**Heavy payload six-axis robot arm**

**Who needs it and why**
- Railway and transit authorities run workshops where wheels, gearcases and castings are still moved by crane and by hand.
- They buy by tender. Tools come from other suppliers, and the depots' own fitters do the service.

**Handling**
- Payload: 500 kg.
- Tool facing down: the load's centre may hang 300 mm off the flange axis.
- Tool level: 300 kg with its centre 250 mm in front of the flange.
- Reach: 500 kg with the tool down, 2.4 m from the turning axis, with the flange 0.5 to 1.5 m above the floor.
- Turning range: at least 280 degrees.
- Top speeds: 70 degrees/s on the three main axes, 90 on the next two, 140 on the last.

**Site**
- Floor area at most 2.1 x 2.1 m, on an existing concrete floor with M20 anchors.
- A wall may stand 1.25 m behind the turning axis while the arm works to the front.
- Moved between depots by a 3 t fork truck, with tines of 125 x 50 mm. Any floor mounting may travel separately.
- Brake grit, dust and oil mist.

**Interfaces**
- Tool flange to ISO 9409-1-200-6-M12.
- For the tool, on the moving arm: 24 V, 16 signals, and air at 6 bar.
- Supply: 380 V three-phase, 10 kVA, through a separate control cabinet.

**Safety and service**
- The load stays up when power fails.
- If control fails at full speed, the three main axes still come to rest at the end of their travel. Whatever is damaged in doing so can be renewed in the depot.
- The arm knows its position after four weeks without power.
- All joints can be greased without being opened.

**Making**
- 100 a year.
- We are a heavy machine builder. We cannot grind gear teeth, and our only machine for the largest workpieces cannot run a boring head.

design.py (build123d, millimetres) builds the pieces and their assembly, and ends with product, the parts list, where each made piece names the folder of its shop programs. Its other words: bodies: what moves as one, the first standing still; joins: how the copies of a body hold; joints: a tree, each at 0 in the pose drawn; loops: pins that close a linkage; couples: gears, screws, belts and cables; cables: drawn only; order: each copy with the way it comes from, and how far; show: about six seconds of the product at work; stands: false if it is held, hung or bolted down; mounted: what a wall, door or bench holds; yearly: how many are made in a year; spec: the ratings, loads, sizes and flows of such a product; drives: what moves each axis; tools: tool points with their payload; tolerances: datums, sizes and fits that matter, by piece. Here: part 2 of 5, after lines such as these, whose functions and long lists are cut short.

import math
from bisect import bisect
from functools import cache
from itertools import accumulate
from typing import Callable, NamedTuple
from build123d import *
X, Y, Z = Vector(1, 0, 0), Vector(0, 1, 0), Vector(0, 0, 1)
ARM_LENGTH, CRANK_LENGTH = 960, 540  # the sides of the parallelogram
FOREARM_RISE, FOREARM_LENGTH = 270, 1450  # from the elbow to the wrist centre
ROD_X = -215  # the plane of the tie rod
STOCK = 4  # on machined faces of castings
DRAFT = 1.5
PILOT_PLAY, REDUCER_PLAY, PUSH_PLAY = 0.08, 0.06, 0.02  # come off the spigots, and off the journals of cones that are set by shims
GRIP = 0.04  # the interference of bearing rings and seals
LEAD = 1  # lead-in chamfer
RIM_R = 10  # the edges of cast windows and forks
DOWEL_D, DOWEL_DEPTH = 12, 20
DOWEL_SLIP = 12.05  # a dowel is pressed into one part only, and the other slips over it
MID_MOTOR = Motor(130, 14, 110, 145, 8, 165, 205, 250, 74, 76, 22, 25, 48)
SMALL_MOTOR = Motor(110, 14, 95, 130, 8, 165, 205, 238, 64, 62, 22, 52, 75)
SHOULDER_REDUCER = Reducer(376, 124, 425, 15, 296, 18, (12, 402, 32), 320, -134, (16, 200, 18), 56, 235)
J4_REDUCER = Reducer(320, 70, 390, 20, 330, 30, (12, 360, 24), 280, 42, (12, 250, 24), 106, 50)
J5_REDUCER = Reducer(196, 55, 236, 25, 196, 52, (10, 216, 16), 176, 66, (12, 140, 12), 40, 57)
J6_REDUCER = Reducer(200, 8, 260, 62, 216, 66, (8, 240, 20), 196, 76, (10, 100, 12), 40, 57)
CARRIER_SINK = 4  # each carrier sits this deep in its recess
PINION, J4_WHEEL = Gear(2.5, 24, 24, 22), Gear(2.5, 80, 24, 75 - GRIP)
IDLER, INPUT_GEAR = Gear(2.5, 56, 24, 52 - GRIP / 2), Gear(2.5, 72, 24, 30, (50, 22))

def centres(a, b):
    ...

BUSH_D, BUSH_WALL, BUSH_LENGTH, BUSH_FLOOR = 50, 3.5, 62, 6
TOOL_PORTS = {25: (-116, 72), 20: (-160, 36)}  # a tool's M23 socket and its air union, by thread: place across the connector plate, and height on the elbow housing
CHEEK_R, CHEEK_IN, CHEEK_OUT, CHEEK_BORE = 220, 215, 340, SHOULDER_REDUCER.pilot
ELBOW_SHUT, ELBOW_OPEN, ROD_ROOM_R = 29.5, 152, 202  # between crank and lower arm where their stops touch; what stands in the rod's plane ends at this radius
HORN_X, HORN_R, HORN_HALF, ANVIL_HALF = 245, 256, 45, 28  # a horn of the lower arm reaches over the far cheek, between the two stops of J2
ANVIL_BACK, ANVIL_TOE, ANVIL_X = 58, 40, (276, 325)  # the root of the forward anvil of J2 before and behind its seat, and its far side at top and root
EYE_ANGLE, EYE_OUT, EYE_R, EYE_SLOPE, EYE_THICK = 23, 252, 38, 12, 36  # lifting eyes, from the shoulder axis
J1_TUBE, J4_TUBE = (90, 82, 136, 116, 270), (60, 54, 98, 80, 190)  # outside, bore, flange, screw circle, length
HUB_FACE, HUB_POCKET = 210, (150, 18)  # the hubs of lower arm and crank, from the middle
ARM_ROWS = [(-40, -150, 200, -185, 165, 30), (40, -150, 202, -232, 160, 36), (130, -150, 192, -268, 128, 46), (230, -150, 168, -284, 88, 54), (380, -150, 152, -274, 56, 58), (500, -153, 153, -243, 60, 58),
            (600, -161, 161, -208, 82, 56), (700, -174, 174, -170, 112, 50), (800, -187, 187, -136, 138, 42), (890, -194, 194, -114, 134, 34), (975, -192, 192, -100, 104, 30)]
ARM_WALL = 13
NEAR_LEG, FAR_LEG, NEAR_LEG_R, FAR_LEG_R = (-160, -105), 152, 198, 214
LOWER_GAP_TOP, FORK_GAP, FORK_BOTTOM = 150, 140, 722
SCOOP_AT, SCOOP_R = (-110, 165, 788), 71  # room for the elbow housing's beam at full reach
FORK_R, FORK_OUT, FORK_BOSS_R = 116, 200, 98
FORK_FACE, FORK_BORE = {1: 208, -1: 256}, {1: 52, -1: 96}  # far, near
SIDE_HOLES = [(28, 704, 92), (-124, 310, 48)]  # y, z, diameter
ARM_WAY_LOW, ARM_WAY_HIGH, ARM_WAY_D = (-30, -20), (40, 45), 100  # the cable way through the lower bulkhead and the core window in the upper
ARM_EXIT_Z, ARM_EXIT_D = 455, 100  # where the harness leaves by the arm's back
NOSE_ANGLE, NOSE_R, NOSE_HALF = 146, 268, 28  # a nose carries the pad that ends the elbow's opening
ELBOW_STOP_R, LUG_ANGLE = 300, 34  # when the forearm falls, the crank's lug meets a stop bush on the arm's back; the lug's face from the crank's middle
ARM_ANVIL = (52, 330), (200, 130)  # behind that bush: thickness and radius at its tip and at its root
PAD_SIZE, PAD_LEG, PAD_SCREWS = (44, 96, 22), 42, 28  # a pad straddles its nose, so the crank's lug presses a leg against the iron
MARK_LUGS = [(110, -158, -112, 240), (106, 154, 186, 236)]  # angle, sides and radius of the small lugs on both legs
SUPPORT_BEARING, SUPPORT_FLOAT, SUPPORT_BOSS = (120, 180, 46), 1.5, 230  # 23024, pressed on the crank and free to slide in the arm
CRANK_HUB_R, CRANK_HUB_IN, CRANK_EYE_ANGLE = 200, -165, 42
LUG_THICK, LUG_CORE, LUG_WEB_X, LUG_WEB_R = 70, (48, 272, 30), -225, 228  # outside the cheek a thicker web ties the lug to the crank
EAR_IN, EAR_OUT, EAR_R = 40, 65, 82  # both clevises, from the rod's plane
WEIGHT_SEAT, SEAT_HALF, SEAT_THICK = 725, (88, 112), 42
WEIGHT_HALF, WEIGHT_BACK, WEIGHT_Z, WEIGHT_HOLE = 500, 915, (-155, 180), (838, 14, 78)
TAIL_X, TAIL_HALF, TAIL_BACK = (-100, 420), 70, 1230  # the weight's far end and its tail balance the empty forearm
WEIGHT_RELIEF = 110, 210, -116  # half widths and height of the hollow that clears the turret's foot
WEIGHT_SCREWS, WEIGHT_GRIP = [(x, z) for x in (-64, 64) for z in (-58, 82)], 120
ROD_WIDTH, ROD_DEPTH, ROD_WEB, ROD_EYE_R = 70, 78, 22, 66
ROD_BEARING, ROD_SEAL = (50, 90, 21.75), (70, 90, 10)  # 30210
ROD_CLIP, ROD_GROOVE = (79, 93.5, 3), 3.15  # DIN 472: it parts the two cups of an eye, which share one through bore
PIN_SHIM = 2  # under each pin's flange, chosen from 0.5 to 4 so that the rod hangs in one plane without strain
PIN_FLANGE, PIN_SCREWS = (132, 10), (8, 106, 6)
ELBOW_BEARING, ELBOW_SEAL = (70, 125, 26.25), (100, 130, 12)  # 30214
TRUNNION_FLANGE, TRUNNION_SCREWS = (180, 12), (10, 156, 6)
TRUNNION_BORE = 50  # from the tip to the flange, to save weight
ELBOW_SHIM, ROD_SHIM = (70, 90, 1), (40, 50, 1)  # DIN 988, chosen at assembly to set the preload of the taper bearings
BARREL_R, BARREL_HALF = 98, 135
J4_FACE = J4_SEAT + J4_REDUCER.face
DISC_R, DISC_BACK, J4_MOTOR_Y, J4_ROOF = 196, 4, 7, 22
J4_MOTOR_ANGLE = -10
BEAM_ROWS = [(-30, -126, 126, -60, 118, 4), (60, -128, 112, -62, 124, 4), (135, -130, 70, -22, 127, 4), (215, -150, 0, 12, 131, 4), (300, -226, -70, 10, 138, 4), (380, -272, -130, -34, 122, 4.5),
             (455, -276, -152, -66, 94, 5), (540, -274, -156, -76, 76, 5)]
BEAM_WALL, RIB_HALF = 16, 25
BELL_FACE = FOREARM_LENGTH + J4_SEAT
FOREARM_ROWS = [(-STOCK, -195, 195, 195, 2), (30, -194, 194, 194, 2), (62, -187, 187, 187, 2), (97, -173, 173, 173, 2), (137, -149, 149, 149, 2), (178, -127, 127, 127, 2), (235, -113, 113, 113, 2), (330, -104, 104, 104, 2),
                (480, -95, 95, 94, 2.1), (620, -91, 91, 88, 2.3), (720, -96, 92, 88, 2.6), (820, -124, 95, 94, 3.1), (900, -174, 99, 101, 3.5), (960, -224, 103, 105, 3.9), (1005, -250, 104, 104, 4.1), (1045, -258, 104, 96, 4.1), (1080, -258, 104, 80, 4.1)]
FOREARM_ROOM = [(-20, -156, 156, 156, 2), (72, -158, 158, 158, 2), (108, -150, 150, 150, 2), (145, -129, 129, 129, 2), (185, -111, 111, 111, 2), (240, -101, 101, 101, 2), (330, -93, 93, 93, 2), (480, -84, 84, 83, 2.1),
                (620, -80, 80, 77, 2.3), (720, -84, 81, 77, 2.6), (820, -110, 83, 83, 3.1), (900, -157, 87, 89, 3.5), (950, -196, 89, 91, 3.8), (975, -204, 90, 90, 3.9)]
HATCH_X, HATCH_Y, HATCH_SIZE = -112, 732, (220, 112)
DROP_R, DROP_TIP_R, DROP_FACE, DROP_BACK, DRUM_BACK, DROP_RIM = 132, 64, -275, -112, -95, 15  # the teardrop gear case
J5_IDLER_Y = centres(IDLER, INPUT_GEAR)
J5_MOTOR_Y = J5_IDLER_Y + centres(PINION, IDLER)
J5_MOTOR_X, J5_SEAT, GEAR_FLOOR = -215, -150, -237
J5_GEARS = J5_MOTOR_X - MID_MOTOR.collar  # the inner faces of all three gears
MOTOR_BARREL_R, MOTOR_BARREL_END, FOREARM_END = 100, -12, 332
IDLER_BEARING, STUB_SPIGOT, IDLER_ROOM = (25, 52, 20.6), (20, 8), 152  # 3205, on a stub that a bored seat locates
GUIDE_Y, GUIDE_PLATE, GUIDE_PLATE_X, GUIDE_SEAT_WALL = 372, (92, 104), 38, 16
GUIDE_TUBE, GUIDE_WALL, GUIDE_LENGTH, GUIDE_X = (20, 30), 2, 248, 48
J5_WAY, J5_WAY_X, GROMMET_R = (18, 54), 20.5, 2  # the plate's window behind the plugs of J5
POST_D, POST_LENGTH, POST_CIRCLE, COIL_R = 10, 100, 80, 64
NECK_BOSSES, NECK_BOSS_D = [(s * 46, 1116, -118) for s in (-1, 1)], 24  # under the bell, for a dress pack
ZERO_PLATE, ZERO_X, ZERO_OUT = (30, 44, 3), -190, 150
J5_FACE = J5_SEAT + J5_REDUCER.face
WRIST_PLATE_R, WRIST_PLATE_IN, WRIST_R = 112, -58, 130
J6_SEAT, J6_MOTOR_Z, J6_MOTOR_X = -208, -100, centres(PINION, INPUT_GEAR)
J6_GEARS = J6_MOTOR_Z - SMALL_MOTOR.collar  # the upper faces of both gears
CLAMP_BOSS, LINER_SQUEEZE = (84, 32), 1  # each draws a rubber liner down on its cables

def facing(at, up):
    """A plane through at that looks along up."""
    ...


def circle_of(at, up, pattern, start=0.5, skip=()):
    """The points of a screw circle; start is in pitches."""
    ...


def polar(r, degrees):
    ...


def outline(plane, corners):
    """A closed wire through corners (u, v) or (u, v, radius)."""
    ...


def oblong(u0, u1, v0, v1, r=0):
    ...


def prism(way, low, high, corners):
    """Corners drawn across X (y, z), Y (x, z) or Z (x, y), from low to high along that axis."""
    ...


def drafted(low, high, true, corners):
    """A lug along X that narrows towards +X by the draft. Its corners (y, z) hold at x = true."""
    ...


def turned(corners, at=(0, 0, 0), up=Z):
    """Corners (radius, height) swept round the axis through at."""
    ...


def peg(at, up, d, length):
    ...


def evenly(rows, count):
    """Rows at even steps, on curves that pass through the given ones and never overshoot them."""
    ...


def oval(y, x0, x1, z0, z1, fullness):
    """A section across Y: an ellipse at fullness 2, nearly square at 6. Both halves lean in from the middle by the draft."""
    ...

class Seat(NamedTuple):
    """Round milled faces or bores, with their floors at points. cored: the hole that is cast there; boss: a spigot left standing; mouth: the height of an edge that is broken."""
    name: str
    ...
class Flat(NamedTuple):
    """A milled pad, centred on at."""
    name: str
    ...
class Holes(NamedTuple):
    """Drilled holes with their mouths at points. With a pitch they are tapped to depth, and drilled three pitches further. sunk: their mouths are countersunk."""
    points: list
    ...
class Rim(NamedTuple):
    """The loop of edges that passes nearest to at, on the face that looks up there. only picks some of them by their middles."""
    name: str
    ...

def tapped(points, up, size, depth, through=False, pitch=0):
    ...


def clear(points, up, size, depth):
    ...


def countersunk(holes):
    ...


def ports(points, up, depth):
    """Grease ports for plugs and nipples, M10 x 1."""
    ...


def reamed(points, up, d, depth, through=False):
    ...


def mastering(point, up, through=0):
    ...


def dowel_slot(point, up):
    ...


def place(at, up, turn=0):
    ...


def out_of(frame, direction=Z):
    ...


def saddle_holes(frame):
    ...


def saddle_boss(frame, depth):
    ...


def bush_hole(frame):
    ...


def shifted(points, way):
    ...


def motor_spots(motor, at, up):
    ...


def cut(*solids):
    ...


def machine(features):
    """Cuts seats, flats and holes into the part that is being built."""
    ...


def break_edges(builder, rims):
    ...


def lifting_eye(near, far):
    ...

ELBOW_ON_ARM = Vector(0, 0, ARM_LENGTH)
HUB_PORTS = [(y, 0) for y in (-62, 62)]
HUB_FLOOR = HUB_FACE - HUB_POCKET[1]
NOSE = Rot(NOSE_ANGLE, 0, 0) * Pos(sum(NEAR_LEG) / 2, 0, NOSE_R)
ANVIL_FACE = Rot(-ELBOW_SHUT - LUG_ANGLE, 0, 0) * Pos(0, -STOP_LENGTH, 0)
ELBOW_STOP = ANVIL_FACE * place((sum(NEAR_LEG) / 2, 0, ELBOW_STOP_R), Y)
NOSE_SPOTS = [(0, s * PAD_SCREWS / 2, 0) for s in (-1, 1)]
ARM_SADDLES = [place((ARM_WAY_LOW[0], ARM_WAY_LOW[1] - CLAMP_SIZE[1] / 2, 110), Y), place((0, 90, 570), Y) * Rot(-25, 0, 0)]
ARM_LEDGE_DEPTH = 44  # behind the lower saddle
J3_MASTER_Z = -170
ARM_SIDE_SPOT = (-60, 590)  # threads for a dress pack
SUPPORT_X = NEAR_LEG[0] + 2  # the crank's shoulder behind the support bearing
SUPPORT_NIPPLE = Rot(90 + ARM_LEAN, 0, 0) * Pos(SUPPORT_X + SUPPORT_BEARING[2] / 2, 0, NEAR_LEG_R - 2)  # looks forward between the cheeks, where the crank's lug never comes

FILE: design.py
def hub_seats(side):
    """The face of a shoulder hub, and the recess that centres the reducer's carrier."""
    return [Seat("hub face", [X * side * HUB_FACE], X * side, 390, STOCK, HUB_POCKET[0] - 10),
            Seat("carrier recess", [X * side * (HUB_FACE - CARRIER_SINK)], X * side, SHOULDER_REDUCER.carrier, CARRIER_SINK, HUB_POCKET[0] - 10, lead=LEAD)]


def hub_holes(side):
    return tapped(circle_of(X * side * (HUB_FACE - CARRIER_SINK), X * side, SHOULDER_REDUCER.carrier_screws), X * side, 16, 27)


def hub_pocket(side):
    return turned([(0, HUB_FLOOR), (HUB_POCKET[0] / 2, HUB_FLOOR, 4), (HUB_POCKET[0] / 2, HUB_FACE + 40), (0, HUB_FACE + 40)], up=X * side)


ARM_CLAMPS = [ports([(HUB_FLOOR, y, z) for y, z in HUB_PORTS], X, HUB_FLOOR - FAR_LEG), *(tapped([(s * 165, *ARM_SIDE_SPOT)], X * s, 8, 26, True) for s in (-1, 1))]
ARM_SEATS = [
    *hub_seats(1), Flat("end of the horn", (HORN_X + ANVIL_HALF, HORN_R, 0), X, (2 * ANVIL_HALF + 10, 2 * HORN_HALF + 10)),
    Seat("nipple face", [SUPPORT_NIPPLE.position], out_of(SUPPORT_NIPPLE), 22, STOCK),
    Seat("support bearing", [X * (SUPPORT_X + SUPPORT_BEARING[2] + SUPPORT_FLOAT)], -X, SUPPORT_BEARING[1] + PUSH_PLAY, SUPPORT_BEARING[2] + SUPPORT_FLOAT + 2, SUPPORT_BEARING[1] - 12, lead=LEAD),
    *(seat for s in (-1, 1) for seat in (
        Seat("trunnion seat", [ELBOW_ON_ARM + X * s * FORK_FACE[s]], X * s, 2 * FORK_BOSS_R + 8, STOCK, 76),
        Seat("trunnion bore", [ELBOW_ON_ARM + X * s * (FORK_FACE[s] - FORK_BORE[s])], X * s, ELBOW_SEAL[0], FORK_BORE[s], ELBOW_SEAL[0] - 2 * STOCK, lead=LEAD)))]
ARM_HOLES = [hub_holes(1), Holes([SUPPORT_NIPPLE.position], out_of(SUPPORT_NIPPLE), 9, NEAR_LEG_R - SUPPORT_BEARING[1] / 2, through=True),  # wide enough to meet the ring's groove wherever it floats
             tapped([SUPPORT_NIPPLE.position], out_of(SUPPORT_NIPPLE), 10, 10, pitch=1), tapped([(NOSE * Pos(spot)).position for spot in NOSE_SPOTS], out_of(NOSE), 8, 18), bush_hole(ELBOW_STOP), *map(saddle_holes, ARM_SADDLES),
             mastering((HORN_X, HORN_R + ANVIL_HALF + 0.2, 0), Y, 2 * ANVIL_HALF + 0.4), mastering((NEAR_LEG[0], 0, J3_MASTER_Z), -X, NEAR_LEG[1] - NEAR_LEG[0]),
             *(tapped(circle_of(ELBOW_ON_ARM + X * s * FORK_FACE[s], X * s, TRUNNION_SCREWS, 0), X * s, 10, 21) for s in (-1, 1))]
ARM_RIMS = [Rim("end of the horn", Vector(HORN_X + ANVIL_HALF, HORN_R, 0), X), *(Rim("trunnion seat", ELBOW_ON_ARM + Vector(s * FORK_FACE[s], 0, FORK_BOSS_R), X * s) for s in (-1, 1))]


def arm_shell(inset, rows):
    """The bowed box of the lower arm: flat sides, broad chamfers, and a front and back that lean from the parting."""
    def section(z, near, far, front, rear, bevel):
        near, far, front, rear, bevel, r = near + inset, far - inset, front + 1.1 * inset, rear - 1.1 * inset, bevel - inset / 2, 26 - inset / 2
        lean = math.tan(math.radians(DRAFT))
        half = lambda x, way: [(x - way * bevel, front + lean * (way * x - bevel), r), (x, front + bevel, r), (x, rear - 0.8 * bevel, r), (x - way * 0.8 * bevel, rear - lean * (way * x - bevel), r)]
        return outline(Plane.XY.offset(z), [(0, front), *half(far, 1), (0, rear), *half(near, -1)[::-1]])
    return Solid.make_loft([section(*row) for row in rows])


def arm_gaps(grow=0):
    """The gaps of the lower and the upper fork."""
    return [prism(Y, -400, 300, [(NEAR_LEG[1] - grow, -300), (FAR_LEG + grow, -300), (FAR_LEG + grow, LOWER_GAP_TOP + grow, 140 + grow), (NEAR_LEG[1] - grow, LOWER_GAP_TOP + grow, 90 + grow)]),
            prism(Y, -400, 300, [(-FORK_GAP - grow, 1200), (-FORK_GAP - grow, FORK_BOTTOM - grow, 115 + grow), (FORK_GAP + grow, FORK_BOTTOM - grow, 115 + grow), (FORK_GAP + grow, 1200)])]


def arm_ledge():
    """Hangs from the lower bulkhead. Its saddle keeps the harness in the middle of the cable way."""
    at, (w, h) = ARM_SADDLES[0].position, CLAMP_BOSS
    with BuildPart() as ledge:
        add([saddle_boss(ARM_SADDLES[0], 30), prism(Y, at.Y - ARM_LEDGE_DEPTH, at.Y - 20, oblong(at.X - w / 2 - 2, at.X + w / 2 + 2, at.Z - h / 2 - 2, LOWER_GAP_TOP + 10, 8))])
    return ledge.part


def arm_anvil():
    """A fin on the arm's back, in the plane of its near wall. It widens toward its root."""
    (thin, tip), (thick, root) = ARM_ANVIL
    with BuildPart() as fin:
        add(prism(X, NEAR_LEG[0] + 1, 0, [(ANVIL_TOE, root), (ANVIL_TOE, NEAR_LEG_R - 6), (0, NEAR_LEG_R + 24, 40), (0, tip), (-thin, tip, 20), (-thick, root)]))
        add(prism(Y, -thick, ANVIL_TOE, [(NEAR_LEG[0] + 11, root), (NEAR_LEG[0] + 2, tip), (NEAR_LEG[1], tip), (NEAR_LEG[1] + 50, root)]), mode=Mode.INTERSECT)
    return ANVIL_FACE * fin.part


@cache
def arm_outside():
    face = HUB_FACE + STOCK
    with BuildPart() as casting:
        add(arm_shell(0, evenly(ARM_ROWS, 18)))
        for gap in arm_gaps():
            cut(gap)
            fillet([edge for edge in casting.edges(Select.NEW) if ARM_ROWS[0][0] + 1 < edge.center().Z < ARM_ROWS[-1][0] - 1], RIM_R)
        cut(Pos(SCOOP_AT) * Solid.make_sphere(SCOOP_R))
        with BuildPart():  # hubs and lugs
            add(turned([(0, 0), (FAR_LEG_R + 5, 0), (FAR_LEG_R, HUB_FACE - 2, 8), (192, HUB_FACE - 2), (190, face), (0, face)], up=X))
            add(turned([(0, 0), (NEAR_LEG_R + 4, 0), (NEAR_LEG_R, -NEAR_LEG[0], 6), (0, -NEAR_LEG[0])], up=-X))
            near, far = -FORK_FACE[-1] - STOCK, FORK_FACE[1] + STOCK
            add(turned([(0, near), (FORK_BOSS_R, near), (FORK_BOSS_R + 2, -FORK_OUT - 8, 6), (FORK_R, -FORK_OUT, 16), (FORK_R + 5, 0), (FORK_R, FORK_OUT, 14), (FORK_BOSS_R + 1, FORK_OUT + 5), (FORK_BOSS_R, far), (0, far)], ELBOW_ON_ARM, X))
            root = NOSE_R - PAD_LEG - 4
            flank = [(NOSE_HALF + 40, 170), (NOSE_HALF, root, 8), (NOSE_HALF, NOSE_R, 4)]
            add(Rot(NOSE_ANGLE, 0, 0) * prism(X, NEAR_LEG[0] + 1, NEAR_LEG[1], [*flank, *((-c[0], *c[1:]) for c in flank[::-1])]))
            add(arm_anvil())
            add([Rot(angle, 0, 0) * drafted(near, far, near, oblong(-11, 11, 190, r)) for angle, near, far, r in MARK_LUGS])
            horn = oblong(HORN_R - ANVIL_HALF, HORN_R + ANVIL_HALF, -HORN_HALF, HORN_HALF)
            web = [(170, -HORN_HALF - 50), (HORN_R + ANVIL_HALF - 6, 4 - HORN_HALF), (HORN_R + ANVIL_HALF - 6, HORN_HALF - 4), (170, HORN_HALF + 50)]
            add([drafted(FAR_LEG + 2, HORN_X + ANVIL_HALF + STOCK, HORN_X, horn), drafted(FAR_LEG + 1, HUB_FACE - 4, HUB_FACE, web)])
            cut(*arm_gaps())
        add([arm_ledge(), saddle_boss(ARM_SADDLES[1], 32)])
    return casting.part


@cache
def arm_rooms():
    bore, near, far = ELBOW_SEAL[0] / 2, FORK_BORE[-1] - 1 - FORK_FACE[-1], FORK_FACE[1] - FORK_BORE[1] + 1
    with BuildPart() as room:
        add(arm_shell(ARM_WALL, evenly(ARM_ROWS, 18)[2:15]))
        cut(*arm_gaps(ARM_WALL))
        cut(Pos(SCOOP_AT) * Solid.make_sphere(SCOOP_R + ARM_WALL))
        add([peg((*ARM_WAY_LOW, 100), Z, ARM_WAY_D, 120), peg((*ARM_WAY_HIGH, FORK_BOTTOM - 60), Z, ARM_WAY_D - 20, 120)])
        cut(arm_ledge(), peg(X * NEAR_LEG[1], -X, SUPPORT_BOSS, 60))
        add(peg((0, 10, ARM_EXIT_Z), Y, ARM_EXIT_D, 90))
        add([peg((-230, y, z), X, d, 110) for y, z, d in SIDE_HOLES])
        add(hub_pocket(1))
        add(peg((-200, 0, 0), X, SUPPORT_BEARING[1] - 12, 110))
        add(turned([(0, -290), (bore - STOCK, -290), (bore - STOCK, near), (bore + 3, near), (bore + 3, far), (bore - STOCK, far), (bore - STOCK, 290), (0, 290)], ELBOW_ON_ARM, X))
    return room.part


def make_lower_arm():
    with BuildPart() as arm:
        add(arm_outside())
        cut(arm_rooms())
        machine(ARM_CLAMPS + ARM_SEATS + ARM_HOLES)
        break_edges(arm, ARM_RIMS)
    return arm.part


# ================================================================ Crank, counterweight and tie rod
ROD_PIN_AT = Vector(ROD_X, CRANK_LENGTH, 0)  # on the crank and on the elbow housing alike
CLEVIS_SEATS = [
    Seat("pin seat", [ROD_PIN_AT - X * EAR_OUT], -X, PIN_FLANGE[0] + 18, STOCK, 60),
    Seat("pin bore", [ROD_PIN_AT - X * (EAR_IN - 1)], -X, ROD_SEAL[0], EAR_OUT - EAR_IN + 1, ROD_SEAL[0] - 2 * STOCK, lead=LEAD),
    Seat("sleeve bore", [ROD_PIN_AT + X * (EAR_IN - 1)], X, ROD_SEAL[0], EAR_OUT - EAR_IN + 1, ROD_SEAL[0] - 2 * STOCK, lead=LEAD)]
CLEVIS_HOLES = [tapped(circle_of(ROD_PIN_AT - X * EAR_OUT, -X, PIN_SCREWS), -X, 8, EAR_OUT - EAR_IN, True)]
WEIGHT_SPOTS = [Vector(ROD_X + x, WEIGHT_SEAT, z) for x, z in WEIGHT_SCREWS]
WEIGHT_DOWELS = [Vector(ROD_X + x, WEIGHT_SEAT, z) for x, z in ((-64, 12), (64, 12))]
CRANK_WEB = CRANK_HUB_IN + 8
CRANK_PORTS = [(CRANK_WEB, y, 0) for y in (-22, 22)]  # in the hollow of the journal
CRANK_CLAMPS = [ports(CRANK_PORTS, X, CRANK_WEB + HUB_FLOOR), tapped([(ROD_X - EAR_OUT, 450, -45)], -X, 8, EAR_OUT - EAR_IN, True), tapped([(ROD_X + EAR_OUT, 450, -45)], X, 8, EAR_OUT - EAR_IN, True)]
CRANK_SEATS = [
    *hub_seats(-1),
    Seat("journal", [X * SUPPORT_X], X, SUPPORT_BEARING[0] + 42, SUPPORT_BEARING[2] + 2, boss=SUPPORT_BEARING[0] + GRIP, lead=LEAD),
    Flat("weight seat", (ROD_X, WEIGHT_SEAT, 0), Y, (2 * SEAT_HALF[0] + 4, 2 * SEAT_HALF[1] + 20)), *CLEVIS_SEATS]
CRANK_HOLES = [hub_holes(-1), tapped(WEIGHT_SPOTS, Y, 20, 34), reamed(WEIGHT_DOWELS, Y, DOWEL_D, DOWEL_DEPTH), mastering((CRANK_HUB_IN, 0, J3_MASTER_Z), X), *CLEVIS_HOLES]


def clevis_boss():
    return turned([(0, EAR_IN), (PIN_FLANGE[0] / 2 + 4, EAR_IN), (PIN_FLANGE[0] / 2 + 3, EAR_OUT + STOCK), (0, EAR_OUT + STOCK)], ROD_PIN_AT, -X)


def crank_lug():
    """The wedge that the lower arm's pad and stop bush meet, and the webs that carry it."""
    def corner(angle, across, r, blend=4):
        at = (Rot(angle, 0, 0) * Pos(0, across, r)).position
        return at.Y, at.Z, blend
    pad, bush, leg = NOSE_ANGLE + ELBOW_OPEN - 90, -90 - LUG_ANGLE, -PAD_SIZE[1] / 2
    low, high, tip = NOSE_R - PAD_LEG - 2, NOSE_R + 6, ELBOW_STOP_R + BUSH_D / 2 + 5
    rim = [corner(pad, leg + 2, high + 2), corner(bush, LUG_THICK, tip + 2, 20), corner(bush, 0, tip + 2, 40), (380, -60, 0)]
    with BuildPart() as lug:
        add(prism(X, LUG_WEB_X, CRANK_HUB_IN - 10, [corner(pad, leg + 2, 170), *rim, (200, -60)]))
        cut(peg(X * LUG_WEB_X, X, 2 * LUG_WEB_R, 5 - HUB_FACE - LUG_WEB_X))
        add(prism(X, 5 - HUB_FACE, CRANK_HUB_IN - 3, [corner(pad, leg + 2, 170), *rim, (170, -60)]))
        add(prism(X, CRANK_HUB_IN - 8, NEAR_LEG[1] - 2, [corner(pad, leg, low), corner(pad, leg, high), corner(bush, LUG_THICK - 2, tip, 20), corner(bush, 0, tip), corner(bush, 0, NEAR_LEG_R + 10)]))
        across, r, d = LUG_CORE
        cut(peg((LUG_WEB_X, *corner(bush, across, r)[:2]), X, d, -LUG_WEB_X))
    return lug.part


@cache
def crank_casting():
    near, far, back, hub = ROD_X - EAR_OUT, ROD_X + EAR_OUT, WEIGHT_SEAT - SEAT_THICK, 2 - HUB_FACE
    journal = SUPPORT_BEARING[0] / 2
    with BuildPart() as casting:
        add(prism(Z, -220, 220, [(hub + 1, 60), (hub + 1, 288, 30), (near, 385, 50), (near, back - 14, 12), (ROD_X - SEAT_HALF[0], back, 6), (ROD_X - SEAT_HALF[0], WEIGHT_SEAT + STOCK), (ROD_X + SEAT_HALF[0], WEIGHT_SEAT + STOCK),
                                 (ROD_X + SEAT_HALF[0], back, 6), (far, back - 14, 12), (far, 430, 30), (CRANK_HUB_IN - 1, 375, 30), (CRANK_HUB_IN - 1, 60)]))
        side = [(90, 172), (290, 96, 200), (610, 88, 100), (back, SEAT_HALF[1], 30), (WEIGHT_SEAT + 20, SEAT_HALF[1])]
        add(prism(X, -330, -100, [*side, *((c[0], -c[1], *c[2:]) for c in side[::-1])]), mode=Mode.INTERSECT)
        add(turned([(0, -HUB_FACE - STOCK), (190, -HUB_FACE - STOCK), (192, hub), (CRANK_HUB_R, hub, 5), (CRANK_HUB_R, CRANK_HUB_IN, 5), (journal + 8, CRANK_HUB_IN), (journal + 6, SUPPORT_X + 2), (journal + STOCK, SUPPORT_X + 4),
                    (journal + STOCK, SUPPORT_X + SUPPORT_BEARING[2] + 2), (journal - 20, SUPPORT_X + SUPPORT_BEARING[2] + 2), (journal - 22, CRANK_WEB, 5), (0, CRANK_WEB)], up=X))
        add(clevis_boss())
        add([crank_lug(), Rot(CRANK_EYE_ANGLE, 0, 0) * Pos(0, 0, CRANK_HUB_R - CHEEK_R - 10) * lifting_eye(hub + 3, hub + 3 + EYE_THICK)])
        cut(prism(Z, -72, 220, [(-190, 305, 5), (ROD_X - EAR_IN, 398, 30), (ROD_X - EAR_IN, back, 12), (ROD_X + EAR_IN, back, 12), (ROD_X + EAR_IN, 430, 30), (-188, 375, 30)]))
        cut(prism(X, ROD_X - EAR_IN + 2, ROD_X + EAR_IN - 4, [(100, 176), (425, 10), (425, 220), (100, 220)]))  # room for the rod at full reach
        cut(prism(X, ROD_X - EAR_IN + 1, ROD_X + EAR_IN - 1, [(back - 20, -4), (WEIGHT_SEAT + 20, 29), (WEIGHT_SEAT + 20, 200), (back - 20, 200)]))  # room for the rod
        cut(peg((ROD_X, 450, -120), Z, 50, 60), peg(ROD_PIN_AT - X * 100, X, ROD_SEAL[0] - 2 * STOCK, 200))
        cut(hub_pocket(-1))
    return casting.part


def make_crank():
    with BuildPart() as crank:
        add(crank_casting())
        machine(CRANK_CLAMPS + CRANK_SEATS + CRANK_HOLES)
    return crank.part


WEIGHT_FRONT = WEIGHT_SEAT + 3
WEIGHT_WINDOW_X = 100  # steadies the long core
WEIGHT_LIFTS = [(s * (WEIGHT_HALF - 50), WEIGHT_HOLE[1]) for s in (-1, 1)]  # threads for lifting eyes
WEIGHT_CLAMPS = [tapped([(x, y, z) for x, z in WEIGHT_LIFTS], up, 12, depth, True) for y, up, depth in ((WEIGHT_FRONT, -Y, WEIGHT_HOLE[0] - WEIGHT_FRONT - 30), (WEIGHT_BACK, Y, WEIGHT_BACK - WEIGHT_HOLE[0] - 30))]
WEIGHT_SINK = WEIGHT_BACK - WEIGHT_SEAT - WEIGHT_GRIP
WEIGHT_SEATS = [Flat("seat", (ROD_X, WEIGHT_SEAT, 0), -Y, (2 * SEAT_HALF[0] + 20, 2 * SEAT_HALF[1] + 20)), Seat("counterbores", shifted(WEIGHT_SPOTS, Y * WEIGHT_GRIP), Y, 36, WEIGHT_SINK, mouth=WEIGHT_SINK - 2.5),
                dowel_slot(WEIGHT_DOWELS[1], -Y)]
WEIGHT_HOLES = [clear(WEIGHT_SPOTS, -Y, 20, WEIGHT_GRIP), reamed(WEIGHT_DOWELS[:1], -Y, DOWEL_SLIP, DOWEL_DEPTH)]
WEIGHT_RIMS = [Rim("seat", Vector(ROD_X, WEIGHT_SEAT, -SEAT_HALF[1]), -Y)]

@cache
def weight_outside():
    (low, high), (narrow, wide, roof) = WEIGHT_Z, WEIGHT_RELIEF
    with BuildPart() as casting:
        add(prism(X, -WEIGHT_HALF, WEIGHT_HALF, [(WEIGHT_FRONT + 3, low + 50, 40), (WEIGHT_FRONT + 43, low, 30), (WEIGHT_BACK - 4, low + 6, 40), (WEIGHT_BACK, 0, 40), (WEIGHT_BACK - 4, high - 30, 40),
                                                                (WEIGHT_FRONT + 92, high, 36), (WEIGHT_FRONT + 3, 100, 30), (WEIGHT_FRONT, 0, 40)]))
        fillet([e for end in casting.faces().filter_by(Axis.X) for e in end.edges()], 18)
        cut(prism(Y, WEIGHT_FRONT - 10, WEIGHT_BACK + 10, [(-wide, low - 5), (wide, low - 5), (narrow, roof, 120), (-narrow, roof, 120)]))
        add(prism(Y, WEIGHT_SEAT - STOCK, WEIGHT_FRONT + 20, oblong(ROD_X - SEAT_HALF[0] - 2, ROD_X + SEAT_HALF[0] + 2, -SEAT_HALF[1], SEAT_HALF[1], 12)))
        add([peg((s * (WEIGHT_HALF - 40), WEIGHT_FRONT + 98, high - 25), Z, 34, 28) for s in (-1, 1)])
        with BuildPart():
            with BuildSketch():
                add(Face(outline(Plane.XY, oblong(*TAIL_X, WEIGHT_BACK - 90, TAIL_BACK, 60))))
            extrude(amount=TAIL_HALF, both=True, taper=2)
            fillet([edge for face in faces().filter_by(Axis.Z) for edge in face.edges()], 18)
    return casting.part


def weight_rooms():
    y, z, d = WEIGHT_HOLE
    with BuildPart() as room:
        add([peg((-WEIGHT_HALF - 40, y, z), X, d, 2 * WEIGHT_HALF + 80), peg((WEIGHT_WINDOW_X, y, z), Z, d - 16, WEIGHT_Z[1] + 30)])
        add(prism(X, ROD_X - EAR_IN, ROD_X + EAR_IN, [(WEIGHT_SEAT - 30, 9), (WEIGHT_BACK + 10, 102), (WEIGHT_BACK + 10, 230), (WEIGHT_SEAT - 30, 230)]))  # room for the rod
    return room.part


def make_counterweight():
    with BuildPart() as weight:
        add(weight_outside())
        cut(weight_rooms())
        machine(WEIGHT_CLAMPS + WEIGHT_SEATS + WEIGHT_HOLES)
        break_edges(weight, WEIGHT_RIMS)
    return weight.part


ROD_EYES = [Vector(0, 0, z) for z in (0, ARM_LENGTH)]
ROD_CLAMPS = [tapped([(ROD_WEB / 2, 0, z) for z in (125, ARM_LENGTH - 125)], X, 8, ROD_WEB, True)]  # threads for lifting eyes
ROD_BORE = ROD_BEARING[1] - GRIP
ROD_FACES = [Seat("eye faces", shifted(ROD_EYES, X * s * ROD_WIDTH / 2), X * s, 2 * ROD_EYE_R + 6, STOCK, 76) for s in (-1, 1)]
ROD_BORES = Seat("bearing bores", shifted(ROD_EYES, -X * (ROD_WIDTH / 2 + 1)), X, ROD_BORE, ROD_WIDTH + 1, 78, lead=LEAD)
ROD_MOUTHS = Seat("bores' far ends", shifted(ROD_EYES, -X * (ROD_WIDTH / 2 - 2)), -X, ROD_BORE, 2, ROD_BORE, lead=LEAD)
ROD_GROOVES = Seat("circlip grooves", shifted(ROD_EYES, -X * ROD_GROOVE / 2), X, ROD_CLIP[1], ROD_GROOVE, ROD_BORE)


@cache
def rod_outside():
    half, eye = ROD_WIDTH / 2 - 2, ROD_WIDTH / 2 + STOCK
    with BuildPart() as casting:
        add(prism(Z, 20, ARM_LENGTH - 20, [(0, -ROD_DEPTH / 2), (half, 1 - ROD_DEPTH / 2, 6), (half, ROD_DEPTH / 2 - 1, 6), (0, ROD_DEPTH / 2), (-half, ROD_DEPTH / 2 - 1, 6), (-half, 1 - ROD_DEPTH / 2, 6)]))
        for s in (-1, 1):  # a long recess in each side leaves an I section
            with BuildSketch(facing((s * half, 0, ARM_LENGTH / 2), X * s)):
                SlotOverall(ARM_LENGTH - 2 * ROD_EYE_R - 30, ROD_DEPTH - 30, rotation=90)
            extrude(amount=ROD_WEB / 2 - half, taper=15, mode=Mode.SUBTRACT)
        add([turned([(0, -eye), (ROD_EYE_R - 1, -eye), (ROD_EYE_R, 0), (ROD_EYE_R - 1, eye), (0, eye)], at, X) for at in ROD_EYES])
    return casting.part


def rod_rooms():
    return Compound([peg(at - X * 60, X, 78, 120) for at in ROD_EYES])


def make_tie_rod():
    with BuildPart() as rod:
        add(rod_outside())
        cut(*rod_rooms().solids())
        machine([*ROD_CLAMPS, *ROD_FACES, ROD_BORES, ROD_MOUTHS, ROD_GROOVES])
    return rod.part


# ================================================================ Elbow housing
J4_AXIS = Vector(0, 0, FOREARM_RISE)
J4_MOTOR_AT = J4_AXIS + Vector(polar(centres(PINION, J4_WHEEL), J4_MOTOR_ANGLE)[0], J4_MOTOR_Y, polar(centres(PINION, J4_WHEEL), J4_MOTOR_ANGLE)[1])
J4_SKIP = (0, 1, 2, 3, 5, 6, 22, 23)  # no carrier screws under the motor and the rib
J4_CARRIER_SPOTS = circle_of(J4_AXIS, Y, J4_REDUCER.carrier_screws, skip=J4_SKIP)
J4_TUBE_SPOTS = circle_of(J4_AXIS + Y * J4_MOTOR_Y, Y, (5, J4_TUBE[3], 4))
J4_PORTS = [J4_AXIS + Vector(-42, DISC_BACK, z) for z in (-68, 68)]
ELBOW_BEARING_X = BARREL_HALF - ELBOW_SEAL[2] - 2 - ELBOW_BEARING[2]  # the shoulders behind the outer rings
ELBOW_CLAMP_AT = Vector(76, 196, 60)
ELBOW_SADDLE = place(ELBOW_CLAMP_AT, Y)
BARREL_NIPPLE = Rot(150, 0, 0) * Pos(0, 0, BARREL_R)  # the barrel is kept full of grease, which leaves through both bearings
PORT_Y, PORT_X, PORT_GLAND_X, PORT_BOSS_R = 385, -279, -112, 26  # a tool's cable and hose cross the beam, from two glands on its far side
ELBOW_PORTS = {d: place((PORT_X, PORT_Y, z), -X) for d, (_, z) in TOOL_PORTS.items()}
PORT_GLANDS = {d: place((PORT_GLAND_X, PORT_Y, z), X) for d, (_, z) in TOOL_PORTS.items()}
J4_MASTER_X = -184
USER_SPOTS = [J4_AXIS + Vector(x, -6, z) for x, z in (polar(184, angle) for angle in range(40, 141, 20))]  # threads for valves and a dress pack, as are those in the rib
ELBOW_CLAMPS = [ports(J4_PORTS, Y, J4_ROOF - 1), countersunk(tapped(USER_SPOTS, Y, 8, 58, True)),
                countersunk(tapped([(-RIB_HALF, y, z) for y, z in ((26, 180), (26, 150), (54, 160), (80, 144))], -X, 8, 2 * RIB_HALF, True))]
ELBOW_SEATS = [
    Seat("front", [J4_AXIS + Y * (J4_FACE - CARRIER_SINK)], -Y, 320, STOCK, 200),
    Seat("carrier recess", [J4_AXIS + Y * J4_FACE], -Y, J4_REDUCER.carrier, CARRIER_SINK, 200, lead=LEAD),
    Seat("motor seat", [J4_MOTOR_AT], Y, 176, STOCK, 96),
    Seat("motor pilot", [J4_MOTOR_AT - Y * (J4_ROOF + 1)], Y, MID_MOTOR.pilot, J4_ROOF + 1, MID_MOTOR.pilot - 2 * STOCK, lead=LEAD),
    Seat("tube seat", [J4_AXIS + Y * J4_MOTOR_Y], Y, 112, STOCK, 50),
    Seat("tube bore", [J4_AXIS + Y * (J4_MOTOR_Y - J4_ROOF - 2)], Y, J4_TUBE[0], J4_ROOF + 2, J4_TUBE[0] - 2 * STOCK, lead=LEAD),
    Seat("spot faces", J4_CARRIER_SPOTS, Y, 22, DISC_BACK + 2, mouth=DISC_BACK),
    *(seat for s in (-1, 1) for seat in (
        Seat("barrel end", [X * s * BARREL_HALF], X * s, 180, STOCK, 110),
        Seat("seal seat", [X * s * (BARREL_HALF - ELBOW_SEAL[2])], X * s, ELBOW_SEAL[1] - GRIP, ELBOW_SEAL[2], 110, lead=LEAD),
        Seat("bearing seat", [X * s * ELBOW_BEARING_X], X * s, ELBOW_BEARING[1] - GRIP, ELBOW_BEARING[2] + 2, 110, lead=LEAD))), *CLEVIS_SEATS]
ELBOW_HOLES = [clear(J4_CARRIER_SPOTS, Y, 12, -J4_FACE), tapped(motor_spots(MID_MOTOR, J4_MOTOR_AT, Y), Y, 8, 13), tapped(J4_TUBE_SPOTS, Y, 5, 11), saddle_holes(ELBOW_SADDLE), *CLEVIS_HOLES,
               ports([BARREL_NIPPLE.position], out_of(BARREL_NIPPLE), 19), mastering(J4_AXIS + Vector(J4_MASTER_X, -6, 0), Y, 58),
               *(tapped([at.position], -X, d, 36, True, 1.5) for d, at in ELBOW_PORTS.items()), tapped([at.position for at in PORT_GLANDS.values()], X, 20, 48, True, 1.5)]
ELBOW_RIMS = [Rim("motor seat", J4_MOTOR_AT + X * MID_MOTOR.frame, Y), Rim("front", J4_AXIS + Vector(0, J4_FACE - CARRIER_SINK, DISC_R), -Y)]


@cache
def elbow_casting():
    front, roof, seat, end = J4_FACE - CARRIER_SINK, J4_MOTOR_Y - J4_ROOF, J4_MOTOR_Y + STOCK, BARREL_HALF + STOCK
    motor = Vector(J4_MOTOR_AT.X, 0, J4_MOTOR_AT.Z)
    with BuildPart() as casting:
        add(Solid.make_loft([oval(*row) for row in evenly(BEAM_ROWS, 20)]))
        add(turned([(0, -EAR_OUT), (EAR_R, -EAR_OUT, 8), (EAR_R, EAR_OUT, 8), (0, EAR_OUT)], ROD_PIN_AT, X))
        add(clevis_boss())
        add(prism(Y, 50, ELBOW_CLAMP_AT.Y, oblong(ELBOW_CLAMP_AT.X - 52, ELBOW_CLAMP_AT.X + 42, ELBOW_CLAMP_AT.Z - 16, ELBOW_CLAMP_AT.Z + 16, 12)))
        low, high = sorted(z for _, z in TOOL_PORTS.values())
        add(prism(X, PORT_X, PORT_GLAND_X, oblong(PORT_Y - PORT_BOSS_R, PORT_Y + PORT_BOSS_R, low - PORT_BOSS_R, high + PORT_BOSS_R, PORT_BOSS_R - 1)))
        add(prism(X, -RIB_HALF, RIB_HALF, [(-30, 208), (14, 208, 12), (150, 112), (-30, 100)]))  # the rib behind the J4 flange
        inner = [(y, x0 + 1.3 * BEAM_WALL, x1 - 1.3 * BEAM_WALL, z0 + BEAM_WALL, z1 - BEAM_WALL - 6, n) for y, x0, x1, z0, z1, n in evenly(BEAM_ROWS, 20)[1:17]]
        cut(Solid.make_loft([oval(*row) for row in inner]))
        add(turned([(0, -end), (86, -end), (88, 2 - BARREL_HALF), (BARREL_R, 2 - BARREL_HALF, 5), (BARREL_R, BARREL_HALF - 2, 5), (88, BARREL_HALF - 2), (86, end), (0, end)], up=X))
        add(prism(Y, front + 10, -8, [(-124, 20), (124, 20), (128, 150), (-128, 150)]))
        add(turned([(0, front - STOCK), (154, front - STOCK), (157, front + 6), (DISC_R, front + 6, 6), (DISC_R, -6, 8), (176, -6, 4), (172, -32, 6), (148, -32, 6), (144, DISC_BACK, 4), (56, DISC_BACK), (53, seat), (0, seat)], J4_AXIS, Y))
        add(turned([(0, front + 1), (60, front + 1), (64, front + 8), (100, front + 8, 8), (100, DISC_BACK - 2, 8), (86, DISC_BACK - 2), (84, seat), (0, seat)], motor, Y))  # the lobe of the J4 motor
        cut(turned([(0, -120), (107, -120), (107, roof, 3), (J4_TUBE[0] / 2 - STOCK, roof), (J4_TUBE[0] / 2 - STOCK, 30), (0, 30)], J4_AXIS, Y))
        cut(turned([(0, front + 12), (40, front + 12, 4), (57, roof - 8), (57, roof), (MID_MOTOR.pilot / 2 - STOCK, roof), (MID_MOTOR.pilot / 2 - STOCK, 30), (0, 30)], motor, Y))
        cut(turned([(0, -160), (56, -160), (56, -76), (80, -66, 8), (80, 66, 8), (56, 76), (56, 160), (0, 160)], up=X), peg(ROD_PIN_AT - X * 100, X, ROD_SEAL[0] - 2 * STOCK, 200))
        cut(prism(X, ROD_X - EAR_IN, ROD_X + EAR_IN, [(330, -100), (330, -30), (402, -3, 20), (425, 30, 40), (520, 130), (700, 130), (700, -100)]))  # the gap of the clevis
        cut(peg((-8, 138, -60), Z, 64, 100))  # core window
    return casting.part


def make_elbow_housing():
    with BuildPart() as housing:
        add(elbow_casting())
        machine(ELBOW_CLAMPS + ELBOW_SEATS + ELBOW_HOLES)
        break_edges(housing, ELBOW_RIMS)
    return housing.part


# ================================================================ Forearm
def teardrop(inset=0):
    """The outline of the J5 gear case, in (y, z), about the wrist centre."""
    big, small, slope = DROP_R - inset, max(DROP_TIP_R - inset, 2), math.asin((DROP_R - DROP_TIP_R) / (J5_MOTOR_Y - 8))
    tip = (big - small) / math.sin(slope)
    touch = lambda y, r, s: (y + r * math.sin(slope), s * r * math.cos(slope))
    return Face(Wire([Edge.make_three_point_arc(touch(0, big, 1), (-big, 0), touch(0, big, -1)), Edge.make_line(touch(0, big, -1), touch(tip, small, -1)),
                      Edge.make_three_point_arc(touch(tip, small, -1), (tip + small, 0), touch(tip, small, 1)), Edge.make_line(touch(tip, small, 1), touch(0, big, 1))]))


def teardrop_prism(inset, low, high):
    return Solid.extrude(Plane.YZ.offset(low) * teardrop(inset), X * (high - low))


def cover_spots(count=12):
    rim = teardrop(DROP_RIM / 2).outer_wire()
    start = rim.param_at_point((DROP_RIM / 2 - DROP_R, 0))
    return [(round(p.X, 1), round(p.Y, 1)) for p in (rim.position_at((start + (k + 0.5) / count) % 1) for k in range(count))]


DROP_SPOTS = cover_spots()
J5_MOTOR_AT = Vector(J5_MOTOR_X, J5_MOTOR_Y, 0)
IDLER_AT = Vector(J5_GEARS - (IDLER.width - IDLER_BEARING[2]), J5_IDLER_Y, 0)  # the boss behind the idler's bearing
HATCH_CORNERS = [(y * (HATCH_SIZE[0] / 2 - dy), z * (HATCH_SIZE[1] / 2 - dz), 14) for y, z, dy, dz in ((-1, -1, 30, 0), (1, -1, 30, 0), (1, -1, 0, 30), (1, 1, 0, 30), (1, 1, 30, 0), (-1, 1, 30, 0), (-1, 1, 0, 30), (-1, -1, 0, 30))]
HATCH_SPOTS = [(y, z * (HATCH_SIZE[1] / 2 - 11)) for y in (-70, 0, 70) for z in (-1, 1)] + [(y * (HATCH_SIZE[0] / 2 - 11), 0) for y in (-1, 1)]
ZERO_SPOTS = [(0, -11), (0, 11)]
FOREARM_CLAMP_AT = Vector(62, HATCH_Y, 0)  # opposite the hatch
FOREARM_SADDLE = place(FOREARM_CLAMP_AT, -X, -90)
J4_NIPPLE_Z, J5_MASTER = -58, (93, -103)
J5_PORTS = [Vector(-246, *polar(DROP_R, angle)) for angle in (180, 140)]
GUIDE_SPOTS = [(GUIDE_PLATE_X + u * (GUIDE_PLATE[0] / 2 - 10), v * (GUIDE_PLATE[1] / 2 - 8)) for u in (-1, 1) for v in (-1, 1)]
FOREARM_DRAINS = [polar(68, angle) for angle in range(30, 360, 60)]  # lead grease through the wall behind the reducer
FOREARM_PORTS = [ports([p], Vector(0, p.Y, p.Z).normalized(), 20) for p in J5_PORTS]
BELL_JACKS = [Vector(x, BELL_FACE + STOCK, s * z) for s in (-1, 1) for x, z in (polar(J4_REDUCER.case_screws[1] / 2 - 7, angle) for angle in (60, 90, 120))]  # drifts push the reducer off through these holes
FOREARM_CLAMPS = [Holes([(J5_MOTOR_X, y, z) for y, z in FOREARM_DRAINS], X, 8, J5_MOTOR_X - GEAR_FLOOR, through=True), Holes(BELL_JACKS, Y, 18, 14), clear(BELL_JACKS, Y, 8, 112)]
FOREARM_SEATS = [
    Seat("bell face", [Y * BELL_FACE], Y, 400, STOCK, 300),
    Seat("reducer pilot", [Y * (BELL_FACE - 16)], Y, J4_REDUCER.pilot, 16, 306, lead=LEAD),
    Flat("cover face", (DROP_FACE, 92, 0), -X, (470, 2 * DROP_R + 10)),
    Flat("hatch face", (HATCH_X, HATCH_Y, 0), -X, (HATCH_SIZE[0] + 6, HATCH_SIZE[1] + 6)),
    Seat("idler boss", [IDLER_AT], -X, 44, STOCK),
    Seat("idler room", [(GEAR_FLOOR - 0.5, J5_IDLER_Y, 0)], -X, IDLER_ROOM, GEAR_FLOOR - 0.5 - DROP_FACE, boss=IDLER_ROOM - 20),
    Seat("stub seat", [IDLER_AT + X * (STUB_SPIGOT[1] + 0.5)], -X, STUB_SPIGOT[0], STUB_SPIGOT[1] + 0.5, lead=LEAD / 2),
    Seat("reducer seat", [X * J5_SEAT], X, J5_REDUCER.flange + 2, STOCK, J5_REDUCER.pilot - 2 * STOCK),
    Seat("reducer bore", [X * (J5_SEAT - J5_REDUCER.under - 2)], X, J5_REDUCER.pilot, J5_REDUCER.under + 2, J5_REDUCER.pilot - 2 * STOCK, lead=LEAD),
    Seat("motor seat", [J5_MOTOR_AT], X, 172, STOCK, MID_MOTOR.pilot - 2 * STOCK),
    Seat("motor pilot", [J5_MOTOR_AT - X * 8], X, MID_MOTOR.pilot, 8, MID_MOTOR.pilot - 2 * STOCK, lead=LEAD)]
FOREARM_HOLES = [
    tapped(circle_of(Y * BELL_FACE, Y, J4_REDUCER.case_screws), Y, 12, 23), tapped(circle_of(X * J5_SEAT, X, J5_REDUCER.case_screws), X, 10, 23), tapped(motor_spots(MID_MOTOR, J5_MOTOR_AT, X), X, 8, 13),
    tapped([(DROP_FACE, y, z) for y, z in DROP_SPOTS], -X, 5, 11), tapped([(HATCH_X, HATCH_Y + y, z) for y, z in HATCH_SPOTS], -X, 5, 10),
    tapped([(ZERO_X + x, -ZERO_OUT, z) for x, z in ZERO_SPOTS], -Y, 5, 10), tapped([IDLER_AT + X * (STUB_SPIGOT[1] + 0.5)], -X, 10, 20), saddle_holes(FOREARM_SADDLE), *FOREARM_PORTS,
    tapped([(x, GUIDE_Y, z) for x, z in GUIDE_SPOTS], -Y, 5, 10), tapped(NECK_BOSSES, -Z, 8, 12),
    Holes([(192, BELL_FACE + J4_NIPPLE_Z, 0)], X, 22, 36, through=True), mastering((J4_MASTER_X, BELL_FACE, 0), Y), mastering((DROP_BACK, *J5_MASTER), X)]
FOREARM_RIMS = [Rim("cover face", Vector(DROP_FACE, -DROP_R, 0), -X), Rim("hatch face", Vector(HATCH_X, HATCH_Y, HATCH_SIZE[1] / 2), -X)]


def forearm_loft(rows, count):
    return Solid.make_loft([oval(BELL_FACE - along, near, far, -half, half, n) for along, near, far, half, n in evenly(rows, count)])


@cache
def forearm_outside():
    with BuildPart() as casting:
        add(forearm_loft(FOREARM_ROWS, 40))
        cut(prism(X, MOTOR_BARREL_END - 30, 200, oblong(100, FOREARM_END, -200, 200)))
        add([teardrop_prism(0, DROP_FACE - STOCK, DROP_BACK), turned([(0, DROP_BACK - 10), (DROP_R - 0.5, DROP_BACK - 10), (DROP_R - 1, DRUM_BACK, 3), (0, DRUM_BACK)], up=X)])
        add(turned([(0, -16), (MOTOR_BARREL_R - 14, -16), (MOTOR_BARREL_R, 6, 12), (MOTOR_BARREL_R, MOTOR_BARREL_END - J5_MOTOR_X, 5), (0, MOTOR_BARREL_END - J5_MOTOR_X)], J5_MOTOR_AT, X))
        add(Pos(0, HATCH_Y, 0) * prism(X, HATCH_X - STOCK, -40, HATCH_CORNERS))
        add(prism(Y, -ZERO_OUT, -100, oblong(ZERO_X - 26, ZERO_X + 20, -26, 26, 6)))
        add([turned([(0, 0), (NECK_BOSS_D / 2, 0, 2), (NECK_BOSS_D / 2 + 4, 36), (0, 36)], at) for at in NECK_BOSSES])
    return casting.part


@cache
def forearm_rooms():
    floor, barrel = J5_MOTOR_X + STOCK, MOTOR_BARREL_R - 10
    with BuildPart() as room:
        add(teardrop_prism(DROP_RIM, DROP_FACE - 40, GEAR_FLOOR))
        cut(peg((GEAR_FLOOR + 1, J5_IDLER_Y, 0), -X, 33, GEAR_FLOOR + 1 - IDLER_AT.X + STOCK))
        add(turned([(0, GEAR_FLOOR - 5), (30, GEAR_FLOOR - 5), (30, J5_MOTOR_X), (J5_REDUCER.pilot / 2 - STOCK, J5_MOTOR_X, 4), (J5_REDUCER.pilot / 2 - STOCK, J5_SEAT + STOCK), (J5_REDUCER.flange / 2 + 2, J5_SEAT + STOCK),
                    (J5_REDUCER.flange / 2 + 2, DRUM_BACK + 30), (0, DRUM_BACK + 30)], up=X))
        add(turned([(0, GEAR_FLOOR - 5), (MID_MOTOR.pilot / 2 - STOCK, GEAR_FLOOR - 5), (MID_MOTOR.pilot / 2 - STOCK, floor), (barrel, floor), (barrel, 140), (0, 140)], (0, J5_MOTOR_Y, 0), X))
        add(prism(X, DROP_BACK, 60, oblong(DROP_R + 8, J5_MOTOR_Y - 28, -130, 130)))  # room for the wrist body at full bend
        add(teardrop_prism(DROP_RIM, floor, DROP_BACK + 5) - peg(X * DROP_FACE, X, 2 * DROP_R + 4, 300) - prism(X, -300, 0, oblong(J5_MOTOR_Y - 30, 400, -100, 100)))  # pocket between reducer and motor
        cut(peg((floor - 1, J5_IDLER_Y - 3, 0), X, 24, 12))  # boss over the thread of the idler screw
        add(forearm_loft(FOREARM_ROOM, 36))
        cut(prism(X, FOREARM_CLAMP_AT.X, 100, oblong(HATCH_Y - 13, HATCH_Y + 13, -37, 37, 10)))  # boss of the harness saddle
        half, back = GUIDE_PLATE[1] / 2 + 8, GUIDE_Y + GUIDE_SEAT_WALL
        cut(prism(X, MOTOR_BARREL_END - GUIDE_SEAT_WALL, 140, oblong(J5_MOTOR_Y + MOTOR_BARREL_R, back, -120, 120)))
        add(prism(X, MOTOR_BARREL_END + 1, 140, oblong(J5_MOTOR_Y + 40, GUIDE_Y, -half, half, 6)))  # the recess of the guide plate
        add(prism(Y, GUIDE_Y - 5, back + 5, oblong(J5_WAY_X - 16, GUIDE_X + 16, -34, 34, 8)))  # the way of the wrist cables
        add(prism(X, HATCH_X - 40, -40, oblong(HATCH_Y - 84, HATCH_Y + 84, -36, 36, 28)))
    return room.part


def make_forearm():
    with BuildPart() as forearm:
        add(forearm_outside())
        cut(forearm_rooms())
        machine(FOREARM_CLAMPS + FOREARM_SEATS + FOREARM_HOLES)
        break_edges(forearm, FOREARM_RIMS)
    return forearm.part


# ================================================================ Wrist body
WRIST_PLATE_OUT = J5_FACE - CARRIER_SINK
J5_CARRIER_SPOTS = circle_of(X * WRIST_PLATE_IN, X, J5_REDUCER.carrier_screws)
J6_MOTOR_AT = Vector(J6_MOTOR_X, 0, J6_MOTOR_Z)
J6_ROOF = J6_GEARS + 4
J6_SKIP = (0, 19)  # no case screws under the pinion, where their holes would let the grease out
J6_PORTS = [(14, y, J6_ROOF + 16) for y in (-68, 68)]
WRIST_CLAMP_AT = Vector(WRIST_PLATE_IN + STOCK, 0, 0)
WRIST_SADDLE = place((-16, 0, -110), Z, 180)
POST_SPOTS = circle_of(WRIST_CLAMP_AT, X, (8, POST_CIRCLE, 4))
WRIST_CLAMPS = [ports(J6_PORTS, Z, 16), tapped(POST_SPOTS, X, 8, WRIST_CLAMP_AT.X - J5_FACE - 6, True)]
WRIST_SEATS = [
    Seat("plate face", [X * WRIST_PLATE_OUT], -X, 210, STOCK, 100),
    Seat("carrier recess", [X * J5_FACE], -X, J5_REDUCER.carrier, CARRIER_SINK, 100, lead=LEAD),
    Seat("spot faces", J5_CARRIER_SPOTS, X, 22, STOCK + 2),
    Seat("reducer seat", [Z * J6_SEAT], -Z, 2 * WRIST_R + 10, STOCK, 180),
    Seat("reducer pilot", [Z * (J6_SEAT + 10)], -Z, J6_REDUCER.pilot, 10, 180, lead=LEAD),
    Seat("motor seat", [J6_MOTOR_AT], Z, 164, STOCK, 66),
    Seat("motor pilot", [J6_MOTOR_AT - Z * 7], Z, SMALL_MOTOR.pilot, 7, 66, lead=LEAD)]
WRIST_HOLES = [clear(J5_CARRIER_SPOTS, X, 12, WRIST_PLATE_IN - J5_FACE), tapped(circle_of(Z * J6_SEAT, -Z, J6_REDUCER.case_screws, skip=J6_SKIP), -Z, 8, 20),
               tapped(motor_spots(SMALL_MOTOR, J6_MOTOR_AT, Z), Z, 8, 18, True), tapped([(-WRIST_R - 4, y, -188) for _, y in ZERO_SPOTS], -X, 5, 9), saddle_holes(WRIST_SADDLE),
               Holes([WRIST_CLAMP_AT], X, 22, WRIST_CLAMP_AT.X - J5_FACE - 6, through=True), mastering((WRIST_CLAMP_AT.X - 2, *J5_MASTER), X, 31)]
WRIST_RIMS = [Rim("reducer seat", Vector(0, WRIST_R, J6_SEAT), -Z), Rim("motor seat", J6_MOTOR_AT + X * SMALL_MOTOR.frame / 2, Z)]


@cache
def wrist_casting():
    low, deck, lobe = J6_SEAT - STOCK, J6_ROOF + 16, (J6_MOTOR_X, 0, 0)
    with BuildPart() as casting:
        add(turned([(WRIST_R - 14, deck - 20), (WRIST_R - 14, 40), (WRIST_R - 3, 40), (WRIST_R - 0.5, J6_SEAT + 20), (WRIST_R - 20, J6_SEAT + 20)]))  # the shroud that braces the plate
        add(prism(Y, -140, 140, [(WRIST_PLATE_OUT + 2, low), (WRIST_PLATE_OUT + 2, 20), (WRIST_PLATE_IN - 6, 20), (30, -112, 60), (140, -140), (140, low)]), mode=Mode.INTERSECT)
        add(turned([(0, low), (WRIST_R, low), (WRIST_R, -178, 10), (109, -146, 8), (90, deck, 8), (42, deck, 4), (36, deck + 12, 6), (0, deck + 12)]))
        add(turned([(0, WRIST_PLATE_OUT - STOCK), (100, WRIST_PLATE_OUT - STOCK), (103, WRIST_PLATE_OUT + 1), (WRIST_PLATE_R, WRIST_PLATE_OUT + 1, 3), (WRIST_PLATE_R, WRIST_CLAMP_AT.X, 8), (0, WRIST_CLAMP_AT.X)], up=X))
        add(prism(X, WRIST_PLATE_OUT + 3, WRIST_CLAMP_AT.X - 2, oblong(-101, 101, -160, -20)))
        add(turned([(0, J6_SEAT + 1), (50, J6_SEAT + 1, 8), (52, J6_MOTOR_Z - 10), (0, J6_MOTOR_Z - 10)], lobe))
        add(prism(Z, J6_MOTOR_Z - 18, J6_MOTOR_Z + STOCK, oblong(J6_MOTOR_X - 58, J6_MOTOR_X + 58, -58, 58, 12)))
        add(prism(X, -WRIST_R - 4, -110, oblong(-26, 26, -204, -172, 5)))  # zero mark of J6
        add(saddle_boss(WRIST_SADDLE, 26))
        cut(turned([(0, low - 20), (97, low - 20), (97, J6_ROOF, 3), (28, J6_ROOF), (26, deck, 3), (0, deck)]))
        cut(turned([(0, J6_SEAT + 16), (37, J6_SEAT + 16, 3), (37, J6_MOTOR_Z + 20), (0, J6_MOTOR_Z + 20)], lobe))
        cut(turned([(0, -120), (54, -120), (52, J5_FACE + 6, 3), (0, J5_FACE + 6)], up=X))
    return casting.part


def make_wrist_body():
    with BuildPart() as body:
        add(wrist_casting())
        machine(WRIST_CLAMPS + WRIST_SEATS + WRIST_HOLES)
        break_edges(body, WRIST_RIMS)
    return body.part


# ================================================================ Turned pieces: each profile runs (radius, height) round its section
def lead_in(r, z, dr, dz, size=LEAD):
    """The two corners of a chamfer at (r, z): first on the face, then on the round."""
    return [(r + dr * size, z), (r, z + dz * size)]


def lathed(profile):
    with BuildSketch(Plane.XZ) as section:
        Polygon(*profile, align=None)
    return section.sketch


def make_turned(profile, features=()):
    with BuildPart() as piece:
        revolve(lathed(profile), Axis.Z)
        machine(features)
    return piece.part


# The flanged pins stand on z = 0 with their flange, and point to -Z.
def trunnion_profile(side):
    (flange, thick), pilot, journal = TRUNNION_FLANGE, (ELBOW_SEAL[0] - PILOT_PLAY) / 2, (ELBOW_BEARING[0] - PUSH_PLAY) / 2
    tip = ELBOW_BEARING_X - FORK_FACE[side]
    shoulder = tip + ELBOW_BEARING[2] + ELBOW_SHIM[2]
    return [(0, thick), *lead_in(flange / 2, thick, -1, -1, 2), (flange / 2, 0), (pilot, 0), *lead_in(pilot, shoulder, -1, 1, 1.5)[::-1], (journal, shoulder), *lead_in(journal, tip, -1, 1)[::-1],
            (TRUNNION_BORE / 2, tip), (TRUNNION_BORE / 2, 0), (0, 0)]


def flange_holes(thick, pattern, start):
    """Clearance holes, and two jacking threads between them."""
    size, circle, _ = pattern
    return [clear(circle_of(Z * thick, Z, pattern, start), Z, size, thick), tapped(circle_of(Z * thick, Z, (size, circle, 2), 0.5 - start), Z, size, thick, True)]


TRUNNION_HOLES = flange_holes(TRUNNION_FLANGE[1], TRUNNION_SCREWS, 0)
SLEEVE_SHOULDER = EAR_OUT - ROD_CLIP[2] / 2 - ROD_BEARING[2]
PIN_FACE, PIN_SHOULDER = EAR_OUT + PIN_SHIM, SLEEVE_SHOULDER + PIN_SHIM
SLEEVE_END = 16  # the sleeve's screw draws it down on a shim at the pin's tip
PIN_TIP, PIN_R = PIN_FACE + EAR_OUT - SLEEVE_END - ROD_SHIM[2], (ROD_BEARING[0] - PUSH_PLAY) / 2
ROD_PIN = [(0, PIN_FLANGE[1]), *lead_in(PIN_FLANGE[0] / 2, PIN_FLANGE[1], -1, -1, 2), (PIN_FLANGE[0] / 2, 0), (ROD_SEAL[0] / 2 - PILOT_PLAY / 2, 0), *lead_in(ROD_SEAL[0] / 2 - PILOT_PLAY / 2, -PIN_SHOULDER, -1, 1)[::-1],
           (PIN_R, -PIN_SHOULDER), *lead_in(PIN_R, -PIN_TIP, -1, 1)[::-1], (0, -PIN_TIP)]
PIN_HOLES, PIN_THREAD = flange_holes(PIN_FLANGE[1], PIN_SCREWS, 0.5), tapped([-Z * PIN_TIP], -Z, 16, 28)
# Grease goes from a nipple in the flange along the pin, and out between the two bearings
PIN_DUCT, PIN_PORT, PIN_OUTLET = Holes([Z * PIN_FLANGE[1]], Z, 9, PIN_FLANGE[1] + PIN_FACE + 3), tapped([Z * PIN_FLANGE[1]], Z, 10, 10, pitch=1), Holes([(PIN_R, 0, -PIN_FACE)], X, 4, PIN_R - 3, through=True)
